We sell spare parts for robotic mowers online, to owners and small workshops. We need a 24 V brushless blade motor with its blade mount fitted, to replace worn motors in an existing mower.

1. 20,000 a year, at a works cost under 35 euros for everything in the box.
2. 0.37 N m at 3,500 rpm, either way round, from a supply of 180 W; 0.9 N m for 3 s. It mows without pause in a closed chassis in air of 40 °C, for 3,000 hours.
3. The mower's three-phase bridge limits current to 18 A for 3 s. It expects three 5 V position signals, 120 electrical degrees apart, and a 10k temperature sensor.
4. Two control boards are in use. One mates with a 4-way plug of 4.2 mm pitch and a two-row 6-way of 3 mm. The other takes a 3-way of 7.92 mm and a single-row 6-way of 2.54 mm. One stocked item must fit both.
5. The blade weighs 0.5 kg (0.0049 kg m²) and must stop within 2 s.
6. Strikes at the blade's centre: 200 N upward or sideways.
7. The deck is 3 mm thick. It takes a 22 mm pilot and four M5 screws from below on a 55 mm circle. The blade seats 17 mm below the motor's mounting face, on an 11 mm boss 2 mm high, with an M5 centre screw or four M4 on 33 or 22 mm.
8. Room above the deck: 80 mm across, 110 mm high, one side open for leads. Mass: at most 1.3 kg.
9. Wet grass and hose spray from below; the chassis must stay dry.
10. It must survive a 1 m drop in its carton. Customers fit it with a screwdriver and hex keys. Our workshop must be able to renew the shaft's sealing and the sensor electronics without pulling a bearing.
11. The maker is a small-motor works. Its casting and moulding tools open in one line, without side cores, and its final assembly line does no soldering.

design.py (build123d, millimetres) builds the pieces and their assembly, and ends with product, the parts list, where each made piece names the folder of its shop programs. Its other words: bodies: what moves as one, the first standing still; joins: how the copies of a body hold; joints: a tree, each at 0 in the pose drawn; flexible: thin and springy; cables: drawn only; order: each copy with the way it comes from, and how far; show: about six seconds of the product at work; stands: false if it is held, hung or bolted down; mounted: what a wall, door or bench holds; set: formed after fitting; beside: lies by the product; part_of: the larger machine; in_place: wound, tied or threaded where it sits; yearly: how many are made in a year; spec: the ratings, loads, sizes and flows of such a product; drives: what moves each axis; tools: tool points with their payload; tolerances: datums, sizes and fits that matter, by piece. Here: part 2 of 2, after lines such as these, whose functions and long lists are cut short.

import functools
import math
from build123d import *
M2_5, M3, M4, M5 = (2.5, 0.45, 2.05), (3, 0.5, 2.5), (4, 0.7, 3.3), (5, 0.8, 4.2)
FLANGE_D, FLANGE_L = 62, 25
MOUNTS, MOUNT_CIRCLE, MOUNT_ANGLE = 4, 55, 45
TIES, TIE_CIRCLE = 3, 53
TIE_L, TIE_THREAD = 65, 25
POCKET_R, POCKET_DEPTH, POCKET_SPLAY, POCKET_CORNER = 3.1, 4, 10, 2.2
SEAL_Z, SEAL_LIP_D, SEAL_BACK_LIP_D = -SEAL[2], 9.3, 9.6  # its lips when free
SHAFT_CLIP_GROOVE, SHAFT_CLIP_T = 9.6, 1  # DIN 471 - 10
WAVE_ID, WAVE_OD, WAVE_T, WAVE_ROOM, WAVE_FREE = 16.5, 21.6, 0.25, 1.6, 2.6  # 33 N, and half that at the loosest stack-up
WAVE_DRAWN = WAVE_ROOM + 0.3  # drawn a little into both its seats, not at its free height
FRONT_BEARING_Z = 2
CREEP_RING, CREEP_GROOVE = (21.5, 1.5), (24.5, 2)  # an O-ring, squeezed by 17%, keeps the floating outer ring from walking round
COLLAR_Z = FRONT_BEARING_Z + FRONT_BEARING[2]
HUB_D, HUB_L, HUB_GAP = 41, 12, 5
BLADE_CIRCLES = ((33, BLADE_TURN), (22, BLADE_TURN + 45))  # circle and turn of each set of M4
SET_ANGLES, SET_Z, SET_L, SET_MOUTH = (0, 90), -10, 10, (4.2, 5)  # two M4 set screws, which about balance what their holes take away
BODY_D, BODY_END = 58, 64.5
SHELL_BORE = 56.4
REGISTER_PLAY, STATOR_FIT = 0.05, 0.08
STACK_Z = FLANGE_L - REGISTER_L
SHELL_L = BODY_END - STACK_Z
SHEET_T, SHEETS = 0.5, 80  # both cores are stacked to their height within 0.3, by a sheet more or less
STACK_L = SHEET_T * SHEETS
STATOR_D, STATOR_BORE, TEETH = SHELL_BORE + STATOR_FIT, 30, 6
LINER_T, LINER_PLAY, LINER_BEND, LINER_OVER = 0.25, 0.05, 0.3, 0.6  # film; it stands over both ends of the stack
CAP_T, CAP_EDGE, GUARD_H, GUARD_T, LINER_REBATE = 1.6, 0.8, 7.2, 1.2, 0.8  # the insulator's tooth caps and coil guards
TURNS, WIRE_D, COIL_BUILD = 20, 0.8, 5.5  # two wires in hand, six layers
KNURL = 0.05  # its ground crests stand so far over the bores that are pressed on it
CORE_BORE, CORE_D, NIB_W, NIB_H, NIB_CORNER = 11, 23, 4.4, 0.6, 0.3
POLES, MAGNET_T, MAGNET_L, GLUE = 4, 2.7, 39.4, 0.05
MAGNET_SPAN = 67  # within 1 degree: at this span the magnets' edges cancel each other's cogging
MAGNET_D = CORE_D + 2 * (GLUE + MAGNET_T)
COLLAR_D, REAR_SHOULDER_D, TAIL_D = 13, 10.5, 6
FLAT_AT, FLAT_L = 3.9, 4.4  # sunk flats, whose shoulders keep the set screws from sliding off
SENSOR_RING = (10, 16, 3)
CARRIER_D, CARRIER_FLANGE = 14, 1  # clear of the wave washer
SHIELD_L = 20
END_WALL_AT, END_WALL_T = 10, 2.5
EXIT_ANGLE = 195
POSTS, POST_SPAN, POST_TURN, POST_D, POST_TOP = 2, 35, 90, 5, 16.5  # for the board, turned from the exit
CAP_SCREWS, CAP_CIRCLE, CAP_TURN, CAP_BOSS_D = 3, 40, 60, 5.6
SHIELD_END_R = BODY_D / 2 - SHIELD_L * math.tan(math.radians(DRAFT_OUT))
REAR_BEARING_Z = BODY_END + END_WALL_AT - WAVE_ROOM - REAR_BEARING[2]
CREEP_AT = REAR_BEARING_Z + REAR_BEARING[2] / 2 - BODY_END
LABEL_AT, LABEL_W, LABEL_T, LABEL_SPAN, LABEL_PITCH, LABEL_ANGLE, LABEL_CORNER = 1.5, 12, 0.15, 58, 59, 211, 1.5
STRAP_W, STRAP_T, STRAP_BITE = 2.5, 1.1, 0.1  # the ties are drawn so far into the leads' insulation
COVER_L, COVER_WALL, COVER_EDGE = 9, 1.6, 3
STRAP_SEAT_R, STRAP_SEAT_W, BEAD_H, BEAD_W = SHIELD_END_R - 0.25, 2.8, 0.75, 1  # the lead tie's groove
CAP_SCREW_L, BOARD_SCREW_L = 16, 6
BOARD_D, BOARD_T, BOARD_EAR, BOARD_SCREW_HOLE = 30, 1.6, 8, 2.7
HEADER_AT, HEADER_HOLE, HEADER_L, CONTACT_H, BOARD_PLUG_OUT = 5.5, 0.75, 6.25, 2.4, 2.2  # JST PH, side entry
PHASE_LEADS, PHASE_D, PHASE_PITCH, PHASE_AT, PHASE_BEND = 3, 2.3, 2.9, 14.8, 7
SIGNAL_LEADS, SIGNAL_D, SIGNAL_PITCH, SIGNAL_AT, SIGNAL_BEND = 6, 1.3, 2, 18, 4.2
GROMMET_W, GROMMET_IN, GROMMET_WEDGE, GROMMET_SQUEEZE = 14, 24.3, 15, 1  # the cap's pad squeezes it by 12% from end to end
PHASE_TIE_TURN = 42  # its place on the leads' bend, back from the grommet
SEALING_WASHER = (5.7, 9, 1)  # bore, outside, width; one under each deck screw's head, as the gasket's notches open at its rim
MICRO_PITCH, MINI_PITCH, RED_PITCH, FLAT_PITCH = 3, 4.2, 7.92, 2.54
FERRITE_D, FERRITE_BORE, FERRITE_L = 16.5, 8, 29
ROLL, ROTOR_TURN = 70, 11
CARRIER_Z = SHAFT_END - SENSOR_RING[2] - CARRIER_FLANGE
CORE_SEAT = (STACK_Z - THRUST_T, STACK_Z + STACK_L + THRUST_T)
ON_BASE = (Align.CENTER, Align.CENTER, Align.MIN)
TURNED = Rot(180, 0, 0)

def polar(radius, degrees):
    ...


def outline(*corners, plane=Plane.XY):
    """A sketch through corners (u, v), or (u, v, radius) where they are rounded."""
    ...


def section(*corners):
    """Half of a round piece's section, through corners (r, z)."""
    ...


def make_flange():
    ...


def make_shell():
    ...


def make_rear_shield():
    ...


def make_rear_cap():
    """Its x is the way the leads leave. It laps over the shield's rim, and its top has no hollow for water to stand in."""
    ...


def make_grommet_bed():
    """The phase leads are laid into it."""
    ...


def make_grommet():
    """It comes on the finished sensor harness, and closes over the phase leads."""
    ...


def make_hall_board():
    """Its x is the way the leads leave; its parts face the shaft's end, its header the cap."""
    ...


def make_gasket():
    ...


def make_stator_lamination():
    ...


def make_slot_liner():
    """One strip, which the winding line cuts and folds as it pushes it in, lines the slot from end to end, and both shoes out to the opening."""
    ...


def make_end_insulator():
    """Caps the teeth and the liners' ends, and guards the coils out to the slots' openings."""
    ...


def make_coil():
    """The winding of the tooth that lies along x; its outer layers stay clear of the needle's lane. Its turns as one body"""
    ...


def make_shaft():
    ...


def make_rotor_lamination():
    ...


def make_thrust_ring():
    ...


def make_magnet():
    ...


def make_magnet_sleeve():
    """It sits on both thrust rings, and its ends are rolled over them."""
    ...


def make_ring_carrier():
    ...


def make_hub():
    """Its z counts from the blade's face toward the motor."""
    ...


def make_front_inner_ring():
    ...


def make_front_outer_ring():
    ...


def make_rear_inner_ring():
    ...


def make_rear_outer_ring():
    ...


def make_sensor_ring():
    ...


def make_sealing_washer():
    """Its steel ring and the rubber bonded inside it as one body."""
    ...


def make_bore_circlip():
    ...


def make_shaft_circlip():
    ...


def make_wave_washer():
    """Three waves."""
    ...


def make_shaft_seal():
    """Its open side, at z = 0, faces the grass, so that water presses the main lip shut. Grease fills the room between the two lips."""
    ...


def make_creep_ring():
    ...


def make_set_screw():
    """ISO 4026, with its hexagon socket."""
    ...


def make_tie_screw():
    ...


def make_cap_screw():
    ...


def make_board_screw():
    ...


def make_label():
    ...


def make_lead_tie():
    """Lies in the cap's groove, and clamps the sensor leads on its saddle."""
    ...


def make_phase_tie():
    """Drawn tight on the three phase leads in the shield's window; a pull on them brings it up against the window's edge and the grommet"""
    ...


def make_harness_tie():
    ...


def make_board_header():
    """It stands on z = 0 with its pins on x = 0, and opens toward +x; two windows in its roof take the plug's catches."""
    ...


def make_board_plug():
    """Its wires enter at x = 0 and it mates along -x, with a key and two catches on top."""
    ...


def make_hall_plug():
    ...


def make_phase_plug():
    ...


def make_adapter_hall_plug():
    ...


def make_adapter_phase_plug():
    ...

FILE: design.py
def make_power_socket():
    """Three towers on a collar, with a centre latch."""
    collar_w, collar_h, collar_l, tower_w, tower_h, length = 23.7, 8, 6.8, 6.2, 6.7, 22.5
    with BuildPart() as socket:
        Box(collar_w, collar_h, collar_l, align=ON_BASE)
        Box(2 * RED_PITCH, tower_h / 2, length - 6, align=ON_BASE)
        with GridLocations(RED_PITCH, 0, 3, 1):
            Box(tower_w, tower_h, length, align=ON_BASE)
            Box(4.6, 4.6, 4, align=ON_BASE, mode=Mode.SUBTRACT)
            with Locations((0, 1.1, length - 6)):
                Box(1.8, 1.6, 6, align=ON_BASE, mode=Mode.SUBTRACT)
            with Locations((0, -1.9, length - 6)):
                Box(3.6, 2, 6, align=ON_BASE, mode=Mode.SUBTRACT)
        # the mould's pip on the collar's end
        with Locations(Pos(-collar_w / 2, 0, collar_l / 2) * Rot(0, 90, 0)):
            Cylinder(0.7, 0.4)
        # key rib
        with Locations((RED_PITCH + tower_w / 2, 0.6 - tower_h / 2, 0)):
            Box(2, 1.2, length, align=ON_BASE)
        # latch between its two guards
        y = tower_h / 2
        extrude(outline((y - 0.1, 19), (y + 1.4, 15), (y + 2.2, 12.5), (y + 1.6, 12.5), (y + 2.6, 7), (y + 3.6, 6.5), (y + 3.6, 2), (y + 2.2, 2), (y + 1.2, 9), (y + 0.4, 14), (y - 0.1, 14), plane=Plane.YZ), amount=2.6, both=True)
        with Locations((0, y + 1, 0)), GridLocations(7.6, 0, 2, 1):
            Box(1.1, 2.6, collar_l + 2, align=ON_BASE)
    return socket.part


def make_signal_socket():
    """Six ways in one row, with polarising ribs."""
    wide, high, length = 15.4, 3.6, 17
    with BuildPart() as socket:
        Box(wide, high, length, align=ON_BASE)
        with Locations((0, -high / 2, 4)), GridLocations(2 * FLAT_PITCH, 0, 3, 1):
            Box(1.2, 1.4, length - 4, align=ON_BASE)
        with GridLocations(FLAT_PITCH, 0, 6, 1):
            Box(1.7, 1.7, 3, align=ON_BASE, mode=Mode.SUBTRACT)
            with Locations((0, 0, length - 4)):
                Box(1.1, 1.1, 4, align=ON_BASE, mode=Mode.SUBTRACT)
    return socket.part


def make_ferrite():
    """A 16 x 8 x 28 sleeve under its black cover."""
    r, bore = FERRITE_D / 2, FERRITE_BORE / 2
    with BuildPart() as ferrite:
        revolve(section((bore, 0.5), (bore + 1, 0.5), (bore + 1, 0), (r, 0, 1.5), (r, FERRITE_L, 2.5), (bore, FERRITE_L)), Axis.Z)
    return ferrite.part


# ---------------------------------------------------------------- places

MOTOR = Location((0, 0, FLANGE_D / 2), (-90, 0, ROLL))
ROTOR = MOTOR * Rot(0, 0, ROTOR_TURN)
SHIELD = MOTOR * Pos(0, 0, BODY_END)
EXIT = SHIELD * Rot(0, 0, EXIT_ANGLE)
BOARD = EXIT * Pos(0, 0, POST_TOP + BOARD_T) * TURNED
HEADER = EXIT * Pos(HEADER_AT, 0, POST_TOP + BOARD_T)
BOARD_PLUG = HEADER * Pos(HEADER_L + BOARD_PLUG_OUT, 0, CONTACT_H)
PHASE_TURN = EXIT * Pos(GROMMET_IN, 0, PHASE_AT - PHASE_BEND)  # the centre of the phase leads' bend
PHASE_TIE = PHASE_TURN * Rot(0, -PHASE_TIE_TURN, 0) * Pos(-STRAP_W / 2, -PHASE_D, PHASE_BEND) * Rot(0, 90, 90)
SET_SCREWS = [ROTOR * Rot(0, 0, angle) * Pos(FLAT_AT + SET_L, 0, SET_Z) * Rot(0, 90, 0) for angle in SET_ANGLES]

GASKET = Location((-50.5, -13.5, 0), (0, 0, 159))
WASHERS = [Location((-74 + 12 * (k % 2), 26 + 12 * (k // 2), 0)) for k in range(MOUNTS)]
HALL_PLUG = Location((-36, 72.5, 67.5), (0, -2, 32))
PHASE_PLUG = Location((-5, 121, 4.8), (90, -110, 0))
POWER_SOCKET = Location((59.7, 27.4, 9.85), (80, 30, -28))
SIGNAL_SOCKET = Location((47.5, 24, 7.4), (82, 32, -52))
FERRITE = Location((47.5, 58, FERRITE_D / 2), (-88, -9, 0))
HARNESS_TIE = Location((43, 98, 11), (-90, -5, 185))
ADAPTER_HALL_PLUG = Location((37, 157, 13), (-84, -6, 180))
ADAPTER_PHASE_PLUG = Location((62.5, 138, 13), (-98, 22, -12))


def point(place, x=0, y=0, z=0):
    return [round(v, 2) for v in (place * Pos(x, y, z)).position]


def way(place, x=0, y=0, z=0):
    return [round(v, 3) for v in ((place * Pos(x, y, z)).position - place.position).normalized()]


REAR, FRONT = way(MOTOR, z=1), way(MOTOR, z=-1)

if __name__ == "__main__":
    stator_lamination, rotor_lamination, thrust_ring = make_stator_lamination(), make_rotor_lamination(), make_thrust_ring()
    end_insulator, slot_liner, coil, magnet, label = make_end_insulator(), make_slot_liner(), make_coil(), make_magnet(), make_label()
    tie_screw, cap_screw, board_screw, set_screw = make_tie_screw(), make_cap_screw(), make_board_screw(), make_set_screw()
    sealing_washer = make_sealing_washer()
    teeth = [MOTOR * Rot(0, 0, 360 / TEETH * k) for k in range(TEETH)]
    sheets = [Pos(0, 0, STACK_Z + SHEET_T * k) for k in range(SHEETS)]
    assembly = Compound(children=[
        MOTOR * make_flange(),  # Flange-1
        MOTOR * Pos(0, 0, STACK_Z) * make_shell(),  # Shell-1
        SHIELD * make_rear_shield(),  # Rear shield-1
        EXIT * Pos(0, 0, SHIELD_L) * make_rear_cap(),  # Rear cap-1
        EXIT * make_grommet(),  # Grommet-1
        EXIT * make_grommet_bed(),  # Grommet bed-1
        BOARD * make_hall_board(),  # Hall board-1
        HEADER * make_board_header(),  # Board header-1
        BOARD_PLUG * make_board_plug(),  # Board plug-1
        *[MOTOR * sheet * stator_lamination for sheet in sheets],  # Stator lamination
        *[tooth * Pos(0, 0, STACK_Z - LINER_OVER) * slot_liner for tooth in teeth],  # Slot liner
        MOTOR * Pos(0, 0, STACK_Z) * TURNED * end_insulator,  # End insulator-1
        MOTOR * Pos(0, 0, STACK_Z + STACK_L) * end_insulator,  # End insulator-2
        *[tooth * Pos(0, 0, STACK_Z + STACK_L / 2) * coil for tooth in teeth],  # Coil
        MOTOR * Pos(0, 0, FRONT_BEARING_Z) * make_front_outer_ring(),  # Front outer ring-1
        MOTOR * Pos(0, 0, REAR_BEARING_Z) * make_rear_outer_ring(),  # Rear outer ring-1
        MOTOR * Pos(0, 0, COLLAR_Z) * make_bore_circlip(),  # Bore circlip-1
        SHIELD * Pos(0, 0, END_WALL_AT - (WAVE_ROOM + WAVE_DRAWN) / 2) * make_wave_washer(),  # Wave washer-1
        SHIELD * Pos(0, 0, CREEP_AT) * make_creep_ring(),  # Creep ring-1
        MOTOR * Pos(0, 0, SEAL_Z) * make_shaft_seal(),  # Shaft seal-1
        *[MOTOR * Pos(0, 0, POCKET_DEPTH) * place * TURNED * tie_screw for place in PolarLocations(TIE_CIRCLE / 2, TIES)],  # Tie screw
        *[EXIT * Pos(0, 0, SHIELD_L + COVER_L) * place * cap_screw for place in PolarLocations(CAP_CIRCLE / 2, CAP_SCREWS, CAP_TURN)],  # Cap screw
        *[EXIT * Pos(0, 0, POST_TOP + BOARD_T) * place * board_screw for place in PolarLocations(POST_SPAN / 2, POSTS, POST_TURN)],  # Board screw
        *[SHIELD * Rot(0, 0, LABEL_ANGLE + LABEL_PITCH * k) * label for k in range(2)],  # Label
        EXIT * Pos(0, 0, SHIELD_L + STRAP_SEAT_W - STRAP_W) * make_lead_tie(),  # Lead tie-1
        PHASE_TIE * make_phase_tie(),  # Phase tie-1
        ROTOR * make_shaft(),  # Shaft-1
        ROTOR * Pos(0, 0, -HUB_GAP - HUB_L) * make_hub(),  # Hub-1
        *[place * set_screw for place in SET_SCREWS],  # Set screw
        *[ROTOR * sheet * rotor_lamination for sheet in sheets],  # Rotor lamination
        *[ROTOR * Pos(0, 0, z) * thrust_ring for z in (CORE_SEAT[0], STACK_Z + STACK_L)],  # Thrust ring
        *[ROTOR * Pos(0, 0, STACK_Z + GLUE) * place * magnet for place in PolarLocations(0, POLES, (360 / POLES - MAGNET_SPAN) / 2)],  # Magnet
        ROTOR * Pos(0, 0, CORE_SEAT[0]) * make_magnet_sleeve(),  # Magnet sleeve-1
        ROTOR * Pos(0, 0, FRONT_BEARING_Z) * make_front_inner_ring(),  # Front inner ring-1
        ROTOR * Pos(0, 0, REAR_BEARING_Z) * make_rear_inner_ring(),  # Rear inner ring-1
        ROTOR * Pos(0, 0, FRONT_BEARING_Z - SHAFT_CLIP_T) * make_shaft_circlip(),  # Shaft circlip-1
        ROTOR * Pos(0, 0, CARRIER_Z) * make_ring_carrier(),  # Ring carrier-1
        ROTOR * Pos(0, 0, CARRIER_Z + CARRIER_FLANGE) * make_sensor_ring(),  # Sensor ring-1
        HALL_PLUG * make_hall_plug(),  # Hall plug-1
        PHASE_PLUG * make_phase_plug(),  # Phase plug-1
        GASKET * make_gasket(),  # Gasket-1
        *[place * sealing_washer for place in WASHERS],  # Sealing washer
        POWER_SOCKET * make_power_socket(),  # Power socket-1
        SIGNAL_SOCKET * make_signal_socket(),  # Signal socket-1
        FERRITE * make_ferrite(),  # Ferrite-1
        HARNESS_TIE * make_harness_tie(),  # Harness tie-1
        ADAPTER_HALL_PLUG * make_adapter_hall_plug(),  # Adapter Hall plug-1
        ADAPTER_PHASE_PLUG * make_adapter_phase_plug(),  # Adapter phase plug-1
    ])

# ---------------------------------------------------------------- wiring
# Motor rail: 24 V from the three-phase bridge on the mower's main board, 7.5 A rated, limited there to 18 A for 3 s; fuse and cell protection are the mower's.
#   Red socket > black, brown and red wires (1.5 mm2) through the ferrite > white plug > phase plug (20 A contacts, 15 A rms at the limit)
#   > blue, yellow and green leads (1.5 mm2) > coils 3, 4 and 5 > links > coils 6, 1 and 2 > star point.
# Sensor rail: 5 V, 19 mA from the same board. Flat socket > small black plug > Hall plug > red (5 V), black (ground), yellow, green and blue (Hall A, B, C)
#   and grey (thermistor) leads (0.14 mm2) > board plug > header > Hall board. They serve the controller's three Hall inputs and its temperature input.
# Stop: the mower's stop button and its lift and tilt switches first make the bridge brake at 18 A, which halts a blade of 0.0049 kg m2 from 3,500 rpm in 1.9 s.
#   Then they cut the bridge off from the battery, and its low sides short the phases.
# Heat: 0.15 ohm from lead to lead. At rated load the copper loses 12 W, iron, seal and bearings 7 W: in air of 40 C the case reaches 100 C, the winding 115 C.
#   The controller cuts the current back when the thermistor passes 105 C, and off when the Hall signals stand still for 1 s.
# A plug meets its mate face to face, so the adapter's cavities are the mirror image of the motor's.
# The phase leads are laced to the rear insulator and set in the varnish; the lacing and the crimp contacts aren't drawn

LINK_D, ADAPTER_D = 1.3, 2.2
PHASE_SLEEVING_D, HALL_SLEEVING_D, POWER_SLEEVING_D, SIGNAL_SLEEVING_D = 7, 4.4, 5.2, 5.6
COIL_END = STACK_L / 2 + CAP_T + COIL_BUILD
COIL_TOP = STACK_Z + STACK_L / 2 + COIL_END - BODY_END
RED, BLACK, YELLOW, GREEN, BLUE, BROWN, GREY = "#a5281e", "#1c1c1c", "#c9b235", "#2c6a4c", "#2f4f94", "#6b4434", "#77787a"
SIGNAL_COLOURS = (RED, BLACK, YELLOW, GREEN, BLUE, GREY)


def cable(d, colour, *stops):
    """A cable on the frame; a stop is a point, or a point and the way the cable runs there."""
    through = [["frame", *map(list, stop)] if len(stop) == 2 else ["frame", list(stop)] for stop in stops]
    return {"d": d, "finish": colour if colour == "copper" else colour + " plastic", "through": through}


def port(place, x, y, z, *heading):
    return point(place, x, y, z), way(place, *heading)


def strand(path, radius, angle, up):
    """One wire of a round bundle that follows the path."""
    points, stops = [Vector(p) for p in path], []
    for k, p in enumerate(points):
        along = (points[min(k + 1, len(points) - 1)] - points[max(k - 1, 0)]).normalized()
        across = along.cross(Vector(up)).normalized()
        u, v = polar(radius, angle)
        stops.append([round(c, 2) for c in p + across * u + across.cross(along) * v])
    return stops


def winding_link(first, last, side, radius):
    """Enamelled wire from one coil's end to another's: side -1 is the front, 1 the rear."""
    z, lift = STACK_Z + STACK_L / 2 + side * COIL_END, side * 0.7
    step = 20 if last > first else -20
    between = [point(MOTOR, *polar(radius, angle), z + lift) for angle in range(first + step, last, step)]
    return cable(LINK_D, "copper", point(MOTOR, *polar(radius, first + step / 5), z), *between, point(MOTOR, *polar(radius, last - step / 5), z))


SLEEVED = [(-6.3, 92, 70.4), (2.7, 94, 65.5), (12, 96.5, 56.5), (20.5, 97.5, 47.7), (28, 99, 38), (30, 100, 29), (27.5, 100, 19.5), (20, 100, 11), (6, 100, 6), (-11, 101, 10),
           (-21, 102, 26), (-15, 103, 44), (1, 104, 50), (16, 105, 44), (25, 106.5, 32), (27.5, 108, 20), (24.5, 110, 10.5), (16, 113, 5.5), (5, 117, 4.8)]
PHASES = [  # colour, way from the coil to the tie, loop outside, place in the sleeve, cavity in the plug
    (BLUE, [(6.8, -18.7, COIL_TOP), (10.8, -14.8, 5), (14.6, -9.6, 6.2), (16.9, -5, 8.6), (18.2, -2.5, 11.2)], [(-10, 79, 65), (-13, 82.5, 69.5), (-11.5, 88, 71)], 210, (-1, -1)),
    (YELLOW, [(19, -2.5, COIL_TOP), (17.4, -0.6, 7.5), (18.2, 0, 11.2)], [(-6.5, 77.5, 66), (-11.5, 78, 72), (-13, 83, 75.2), (-10.5, 88.5, 74.7)], 90, (-1, 1)),
    (GREEN, [(14.5, 13.5, COIL_TOP), (15.6, 9.2, 5.6), (16.9, 5, 8.4), (18.2, 2.5, 11.2)], [(-2.8, 77.5, 66), (-7.5, 80, 70), (-9, 86, 70)], 330, (1, -1))]
HALL_RUN = [(-11, 93, 62.3), (-18.2, 91.5, 58.8), (-23.6, 90, 53.7), (-28.3, 89, 46.2), (-31.4, 87, 38.5), (-33, 82, 34.5), (-33, 76, 41), (-33.7, 73.5, 51)]
POWER_RUN = [(43, 101, 11), (43.3, 112.5, 11), (46.2, 123.5, 11), (51.7, 130, 12.3), (59, 134, 13.3)]
SIGNAL_LOOSE = [(39.5, 35, 10), (35.5, 45, 11), (33.7, 54, 12)]
SIGNAL_RUN = [(34.7, 62, 12), (36, 80, 12.5), (38.3, 98, 12), (38, 116, 12), (35, 151, 13)]

cables = [
    *[winding_link(first, last, -1, radius) for first, last, radius in ((120, -60, 18.6), (180, 0, 20), (240, 420, 21.4))],
    winding_link(300, 360, 1, 20), winding_link(0, 60, 1, 20),
    *[cable(PHASE_D, colour, *[point(EXIT, *p) for p in inside], port(PHASE_TIE, PHASE_D * k, 0, STRAP_W / 2, 0, 0, 1),
            port(EXIT, GROMMET_IN, PHASE_PITCH * (k - 1), PHASE_AT, 1), port(EXIT, SHIELD_END_R, PHASE_PITCH * (k - 1), PHASE_AT, 1),
            *loop, *strand(SLEEVED, 1.35, angle, (0, 1, 0)), port(PHASE_PLUG, MINI_PITCH / 2 * cavity[0], MINI_PITCH / 2 * cavity[1], 1, 0, 0, 1))
      for k, (colour, inside, loop, angle, cavity) in enumerate(PHASES)],
    cable(PHASE_SLEEVING_D, BLACK, *SLEEVED),
    *[cable(SIGNAL_D, colour, port(BOARD_PLUG, -1, y, 0, 1), port(EXIT, GROMMET_IN, y, SIGNAL_AT, 1), port(EXIT, SHIELD_END_R, y, SIGNAL_AT, 1),
            port(EXIT, SHIELD_END_R + SIGNAL_BEND, y, SIGNAL_AT + SIGNAL_BEND, 0, 0, 1), port(EXIT, SHIELD_END_R + SIGNAL_BEND, y, SHIELD_L + STRAP_SEAT_W + 0.5, 0, 0, 1),
            *strand(HALL_RUN, SIGNAL_D, 360 / SIGNAL_LEADS * k, (1, 0, -0.4)), port(HALL_PLUG, MICRO_PITCH * (k // 2 - 1), MICRO_PITCH * (k % 2 - 0.5), 1, 0, 0, 1))
      for k, colour in enumerate(SIGNAL_COLOURS) for y in [SIGNAL_PITCH * ((SIGNAL_LEADS - 1) / 2 - k)]],
    cable(HALL_SLEEVING_D, BLACK, *HALL_RUN[:5]),
    *[cable(ADAPTER_D, colour, port(POWER_SOCKET, RED_PITCH * (k - 1), 0, 1, 0, 0, -1), *[port(FERRITE, *polar(1.6, angle), z, 0, 0, 1) for z in (0, FERRITE_L)],
            *strand(POWER_RUN, 1.3, -angle, (0, 0, 1)), port(ADAPTER_PHASE_PLUG, MINI_PITCH / 2 * cavity[0], MINI_PITCH / 2 * cavity[1], 1, 0, 0, 1))
      for k, (colour, angle, cavity) in enumerate(((BLACK, 200, (-1, -1)), (BROWN, 320, (1, -1)), (RED, 80, (1, 1))))],
    cable(POWER_SLEEVING_D, BLACK, *POWER_RUN),
    *[cable(SIGNAL_D, colour, port(SIGNAL_SOCKET, FLAT_PITCH * (k - 2.5), 0, 1, 0, 0, -1), *strand(SIGNAL_LOOSE + SIGNAL_RUN, SIGNAL_D, 360 / SIGNAL_LEADS * k, (0, 0, 1)),
            port(ADAPTER_HALL_PLUG, MICRO_PITCH * (1 - k // 2), MICRO_PITCH * (k % 2 - 0.5), 1, 0, 0, 1))
      for k, colour in enumerate(SIGNAL_COLOURS)],
    cable(SIGNAL_SLEEVING_D, BLACK, *SIGNAL_RUN),
]


def copies(name, count):
    return [f"{name}-{k + 1}" for k in range(count)]


def from_rear(*names, travel=120):
    return {"put": list(names), "from": REAR, "travel": travel}


def from_front(*names, travel=40):
    return {"put": list(names), "from": FRONT, "travel": travel}


def from_side(name, place, angle):
    return {"put": [name], "from": way(place, *polar(1, angle)), "travel": 30}


STATOR_SHEETS, ROTOR_SHEETS = copies("Stator lamination", SHEETS), copies("Rotor lamination", SHEETS)
COILS, LINERS, MAGNETS, SET_SCREW_COPIES = copies("Coil", TEETH), copies("Slot liner", TEETH), copies("Magnet", POLES), copies("Set screw", len(SET_ANGLES))

product = {
    "name": "Robotic mower blade motor",
    "yearly": 20000,
    "part_of": "robotic lawn mower",
    "pieces": {
        "Flange": {"folder": "flange", "material": "aluminium A380", "finish": "aluminium"},
        "Hub": {"folder": "hub", "material": "aluminium 6061-T6", "finish": "aluminium"},
        "Shell": {"folder": "shell", "material": "structural steel S355", "finish": "black paint"},
        "Rear shield": {"folder": "rear_shield", "material": "aluminium A380", "finish": "aluminium"},
        "Rear cap": {"folder": "rear_cap", "material": "PA6-GF30", "finish": "black plastic"},
        "Grommet": {"folder": "grommet", "material": "rubber EPDM", "finish": "light grey rubber"},
        "Grommet bed": {"folder": "grommet_bed", "material": "rubber EPDM", "finish": "light grey rubber"},
        "Hall board": {"folder": "hall_board", "material": "FR4", "finish": "green plastic"},
        "Stator lamination": {"folder": "stator_lamination", "material": "electrical steel M400-50A", "finish": "steel"},
        "End insulator": {"folder": "end_insulator", "material": "PA6-GF30", "finish": "black plastic"},
        "Shaft": {"folder": "shaft", "material": "stainless steel 420", "finish": "stainless steel"},
        "Rotor lamination": {"folder": "rotor_lamination", "material": "electrical steel M400-50A", "finish": "steel"},
        "Thrust ring": {"folder": "thrust_ring", "material": "brass C260", "finish": "brass"},
        "Magnet sleeve": {"folder": "magnet_sleeve", "material": "stainless steel 304", "finish": "stainless steel", "set": True},
        "Ring carrier": {"folder": "ring_carrier", "material": "brass C360", "finish": "brass"},
        "Gasket": {"folder": "gasket", "material": "rubber NBR", "finish": "#6e6d68 rubber"},
        "Coil": {"bought": f"enamelled copper wire {WIRE_D} mm class F, {TURNS} turns with two in hand", "material": "copper", "finish": "copper", "grams": 20.7},
        "Slot liner": {"bought": f"slot insulation {LINER_T} mm class F, polyester film and fleece (DMD), by the reel", "material": "PET", "finish": "white plastic", "grams": 0.5, "flexible": True},
        "Magnet": {"bought": f"NdFeB arc magnet N35SH, R{MAGNET_D / 2:g} x R{MAGNET_D / 2 - MAGNET_T:g} x {MAGNET_L}, {MAGNET_SPAN} degrees, nickel plated", "material": "neodymium", "finish": "nickel", "grams": 12},
        "Sensor ring": {"bought": "isotropic bonded NdFeB ring magnet 16 x 10 x 3", "material": "neodymium", "finish": "dark grey plastic", "grams": 2.2},
        "Front inner ring": {"bought": "BEARING 6000"},
        "Front outer ring": {"bought": "BEARING 6000"},
        "Rear inner ring": {"bought": "BEARING 608"},
        "Rear outer ring": {"bought": "BEARING 608"},
        "Bore circlip": {"bought": "internal circlip DIN 472 26 x 1.2", "material": "spring steel", "finish": "blackened steel", "grams": 1.6, "flexible": True},
        "Shaft circlip": {"bought": "external circlip DIN 471 10 x 1", "material": "spring steel", "finish": "blackened steel", "grams": 0.4, "flexible": True},
        "Wave washer": {"bought": f"bearing preload wave washer {WAVE_OD} x {WAVE_ID} x {WAVE_T}, {WAVE_FREE} high when free", "material": "spring steel", "finish": "blackened steel", "grams": 0.3, "flexible": True},
        "Shaft seal": {"bought": "double-lip radial shaft seal 10 x 18 x 4 FKM, greased", "material": "rubber FKM", "finish": "black rubber", "grams": 1.4},
        "Creep ring": {"bought": f"ORING {CREEP_RING[0]}x{CREEP_RING[1]}", "material": "rubber FKM", "finish": "black rubber"},
        # All screws come with a thread-locking patch, which isn't drawn
        "Tie screw": {"bought": f"motor through screw M3 x {TIE_L}, cross-recessed pan head", "material": "bolt steel 23MnB4", "finish": "zinc steel", "grams": 4,
                      "threads": [{"male": True, "d": M3[0], "pitch": M3[1], "from": [0, 0, TIE_THREAD - TIE_L], "to": [0, 0, -TIE_L]}]},
        "Cap screw": {"bought": f"ISO7045 M3x{CAP_SCREW_L}", "finish": "zinc steel"},
        "Board screw": {"bought": f"ISO7045 M2.5x{BOARD_SCREW_L}", "finish": "zinc steel"},
        "Set screw": {"bought": f"ISO4026 M4x{SET_L}", "finish": "zinc steel"},
        "Sealing washer": {"bought": f"bonded sealing washer for M5, {SEALING_WASHER[0]} x {SEALING_WASHER[1]} x {SEALING_WASHER[2]}, stainless steel and NBR", "material": "stainless steel 304", "finish": "stainless steel", "grams": 0.3},
        "Label": {"bought": "self-adhesive polyester label 30 x 12", "material": "PET", "finish": "white plastic", "grams": 0.1, "flexible": True},
        "Lead tie": {"bought": "heat-stabilised cable tie 2.5 x 250", "material": "PA6", "finish": "#bdbac0 plastic", "grams": 0.7, "flexible": True},
        "Phase tie": {"bought": "heat-stabilised cable tie 2.5 x 100", "material": "PA6", "finish": "#d5d0c8 plastic", "grams": 0.2, "flexible": True},
        "Harness tie": {"bought": "cable tie 2.5 x 100", "material": "PA6", "finish": "#d5d0c8 plastic", "grams": 0.2, "flexible": True},
        "Board header": {"bought": "JST PH header S6B-PH-K, 6-way board connector, 2 A, 105 C", "material": "PA6 V0", "finish": "#e4dfd0 plastic", "grams": 0.4},
        "Board plug": {"bought": "JST PH housing PHR-6, 6-way crimp connector, 2 A, 105 C", "material": "PA6 V0", "finish": "#e4dfd0 plastic", "grams": 0.4},
        "Hall plug": {"bought": "Micro-Fit 3.0 receptacle, 6-way crimp connector, 5 A", "material": "PBT-GF30 V0", "finish": "black plastic", "grams": 1.4},
        "Phase plug": {"bought": "Mini-Fit Max receptacle, 4-way crimp connector, 20 A", "material": "PA6 V0", "finish": "#dcd8d0 plastic", "grams": 2.4},
        "Adapter Hall plug": {"bought": "Micro-Fit 3.0 plug, 6-way crimp connector, 5 A", "material": "PBT-GF30 V0", "finish": "black plastic", "grams": 1.6},
        "Adapter phase plug": {"bought": "Mini-Fit Max plug, 4-way crimp connector, 20 A", "material": "PA6 V0", "finish": "#dcd8d0 plastic", "grams": 3},
        "Power socket": {"bought": "DF22 socket, 3-way crimp connector, pitch 7.92, 20 A", "material": "PA6 V0", "finish": "#b5363c plastic", "grams": 6.5},
        "Signal socket": {"bought": "single-row socket, 6-way crimp connector, pitch 2.54, 3 A", "material": "PA6 V0", "finish": "#2b2c30 plastic", "grams": 1.5},
        "Ferrite": {"bought": "covered ferrite sleeve 16 x 8 x 28", "material": "ferrite", "finish": "#333336 plastic", "grams": 22},
    },
    "bodies": {
        "frame": ["Flange-1"],
        "rotor": ["Shaft-1", "Hub-1", *SET_SCREW_COPIES, *ROTOR_SHEETS, *copies("Thrust ring", 2), *MAGNETS, "Magnet sleeve-1", "Front inner ring-1", "Rear inner ring-1", "Shaft circlip-1", "Ring carrier-1", "Sensor ring-1"],
    },
    "joins": [
        # the sheets carry a bonding varnish, and are baked into stacks; the rotor's are pressed on as one stack, here one by one
        *[[a, b, "glue"] for stack in (STATOR_SHEETS, ROTOR_SHEETS) for a, b in zip(stack, stack[1:])],
        *[[sheet, "Shell-1", "press"] for sheet in STATOR_SHEETS],
        # the impregnating varnish sets the liners and the insulators
        *[[liner, STATOR_SHEETS[0], "glue"] for liner in LINERS],
        ["End insulator-1", STATOR_SHEETS[0], "glue"], ["End insulator-2", STATOR_SHEETS[-1], "glue"],
        *[[coil, insulator, "tie"] for coil in COILS for insulator in copies("End insulator", 2)],
        ["Front outer ring-1", "Flange-1", "glue"], ["Bore circlip-1", "Flange-1", "snap"], ["Shaft seal-1", "Flange-1", "press"],
        # Only the hub's side is wet: the body and its open plugs lie in the mower's shut chassis. A soft sealant in the shell's two seats keeps drips and rust out.
        ["Shell-1", "Flange-1", "glue"], ["Shell-1", "Rear shield-1", "glue"],
        ["Board header-1", "Hall board-1", "solder"], ["Board plug-1", "Board header-1", "snap"],
        *[[label, "Rear shield-1", "glue"] for label in copies("Label", 2)],
        ["Lead tie-1", "Rear cap-1", "tie"],
        *[[piece, "Shaft-1", "press"] for piece in (*ROTOR_SHEETS, *copies("Thrust ring", 2), "Front inner ring-1", "Rear inner ring-1", "Ring carrier-1")],
        ["Shaft circlip-1", "Shaft-1", "snap"],
        # each magnet is glued along the whole core too; those joins, one to a sheet, aren't listed
        *[[magnet, other, "glue"] for magnet in MAGNETS for other in ("Thrust ring-1", "Magnet sleeve-1")],
        *[["Magnet sleeve-1", ring, "stake"] for ring in copies("Thrust ring", 2)],
        ["Sensor ring-1", "Ring carrier-1", "glue"],
    ],
    # The press fits that carry the torque and keep the sensors' timing are tight at both ends of these bands.
    "tolerances": {
        "Ring carrier": {"features": [{"at": [TAIL_D / 2, 0, SENSOR_RING[2] / 2], "size": "H6"}]},
        "Shell": {"features": [{"at": [SHELL_BORE / 2, 0, SHELL_L / 2], "size": "H7"}]},
        "Stator lamination": {"features": [{"at": [0, STATOR_D / 2, SHEET_T / 2], "size": [-STATOR_FIT / 2, STATOR_FIT / 2]}]},
        "Rotor lamination": {"features": [{"at": [CORE_BORE / 2, 0, SHEET_T / 2], "size": [-KNURL / 2, KNURL / 2]}]},
    },
    "joints": [{"name": "spindle", "type": "hinge", "on": "frame", "moves": "rotor", "at": point(MOTOR), "axis": REAR}],
    # 0.057 N m per ampere cold and 0.052 hot: 7.5 A rated, 18 A at the limit; 3,500 rpm at 24 V. Cogging is under 0.02 N m.
    "drives": [{"joint": "spindle", "by": ["Coil-1", "Magnet-1"], "rated": 0.37, "peak": 0.9, "speed": 3500 * 6, "brake": False}],
    "tools": [{"on": "Hub-1", "at": point(MOTOR, z=-HUB_GAP - HUB_L), "payload_kg": 0.5}],
    "cables": cables,
    "order": [
        {"group": "stator", "steps": [
            {"put": STATOR_SHEETS[:1]}, *[from_rear(sheet, travel=10) for sheet in STATOR_SHEETS[1:]],
            from_rear(*LINERS, travel=60), from_front("End insulator-1"), from_rear("End insulator-2", travel=40),
            {"put": COILS, "in_place": "wound"}, from_front("Shell-1", travel=60)]},
        # The core's nibs are pressed on in line with the shaft's flats. Clocked by those flats, one fixture then magnetises the arcs and the sensor ring together.
        {"group": "rotor", "steps": [
            {"put": ["Shaft-1"]}, from_rear("Thrust ring-1", travel=80), *[from_rear(sheet, travel=80) for sheet in ROTOR_SHEETS],
            *[from_side(magnet, ROTOR, 360 / POLES * (k + 0.5)) for k, magnet in enumerate(MAGNETS)],
            from_rear("Thrust ring-2", travel=40), from_rear("Magnet sleeve-1", travel=80),
            from_rear("Rear outer ring-1", "Rear inner ring-1", travel=40), from_rear("Ring carrier-1", travel=20), from_rear("Sensor ring-1", travel=10)]},
        {"group": "shield", "steps": [{"put": ["Rear shield-1"]}, from_front("Creep ring-1", travel=20)]},
        {"put": ["Flange-1"]},
        from_rear("Front outer ring-1", "Front inner ring-1", travel=40), from_rear("Bore circlip-1", travel=30),
        from_rear("@rotor", travel=50), from_front("Shaft circlip-1"), from_front("Shaft seal-1"),
        # The phase leads, stiff and with their contacts crimped on, stand up through the shield's window as it comes down.
        from_rear("@stator", travel=90), from_rear("Wave washer-1", travel=30), from_rear("@shield", travel=40),
        from_front(*copies("Tie screw", TIES), travel=90),
        # The fitter takes the hub off again to pass the pilot through the deck, or to change the seal.
        from_front("Hub-1"), *[from_side(screw, ROTOR, angle) for screw, angle in zip(SET_SCREW_COPIES, SET_ANGLES)],
        from_rear("Grommet bed-1", travel=20), {"put": ["Phase tie-1"], "in_place": "tied"},
        {"group": "board", "steps": [{"put": ["Hall board-1"]}, from_rear("Board header-1", travel=10)]},
        from_rear("@board", travel=20), from_rear(*copies("Board screw", POSTS), travel=20),
        {"put": ["Board plug-1"], "from": way(EXIT, x=1), "travel": 6},
        from_rear("Grommet-1", travel=20), from_rear("Rear cap-1", travel=20), from_rear(*copies("Cap screw", CAP_SCREWS), travel=30),
        *[from_side(label, MOTOR, LABEL_ANGLE + LABEL_PITCH * (k + 0.5)) for k, label in enumerate(copies("Label", 2))],
        {"put": ["Lead tie-1"], "in_place": "tied"},
        # The ferrite is threaded on its leads, and the plugs are crimped on theirs; here they are laid in place
        {"put": ["Hall plug-1"], "from": [0, 0, 1], "travel": 20}, from_rear("Phase plug-1", travel=20),
        {"put": ["Gasket-1"], "from": [-1, 0, 0], "travel": 30},
        {"put": copies("Sealing washer", MOUNTS), "from": [0, 0, 1], "travel": 20},
        from_rear("Ferrite-1", "Adapter Hall plug-1", "Adapter phase plug-1", travel=40),
        {"put": ["Power socket-1"], "from": way(POWER_SOCKET, z=1), "travel": 30}, {"put": ["Signal socket-1"], "from": way(SIGNAL_SOCKET, z=1), "travel": 30},
        {"put": ["Harness tie-1"], "in_place": "tied"},
    ],
    "show": [
        {"move": {"spindle": 180}, "seconds": 1}, {"move": {"spindle": 1260}, "seconds": 2, "steady": True}, {"move": {"spindle": 1440}, "seconds": 1},
        {"move": {"spindle": 720}, "seconds": 2}],
    "stands": False,  # in use it hangs hub down, bolted to the mower's deck
    "mounted": ["Flange-1"],
    "beside": ["Gasket-1", *copies("Sealing washer", MOUNTS)],
    "spec": {
        "grams": 1080,
        "volts": 24, "watts": 180,  # what the supply must give; at rated load the motor takes 155 W of it
        "mates": [["Flange-1", f"PCD {MOUNT_CIRCLE}"], *[["Hub-1", f"PCD {circle}"] for circle, _ in BLADE_CIRCLES]],
        "loads": [{"joint": "spindle", "newton_metres": 0.9}, {"on": "Hub-1", "newtons": 200, "way": REAR}, {"on": "Hub-1", "newtons": 200, "way": [1, 0, 0]}],
    },
}
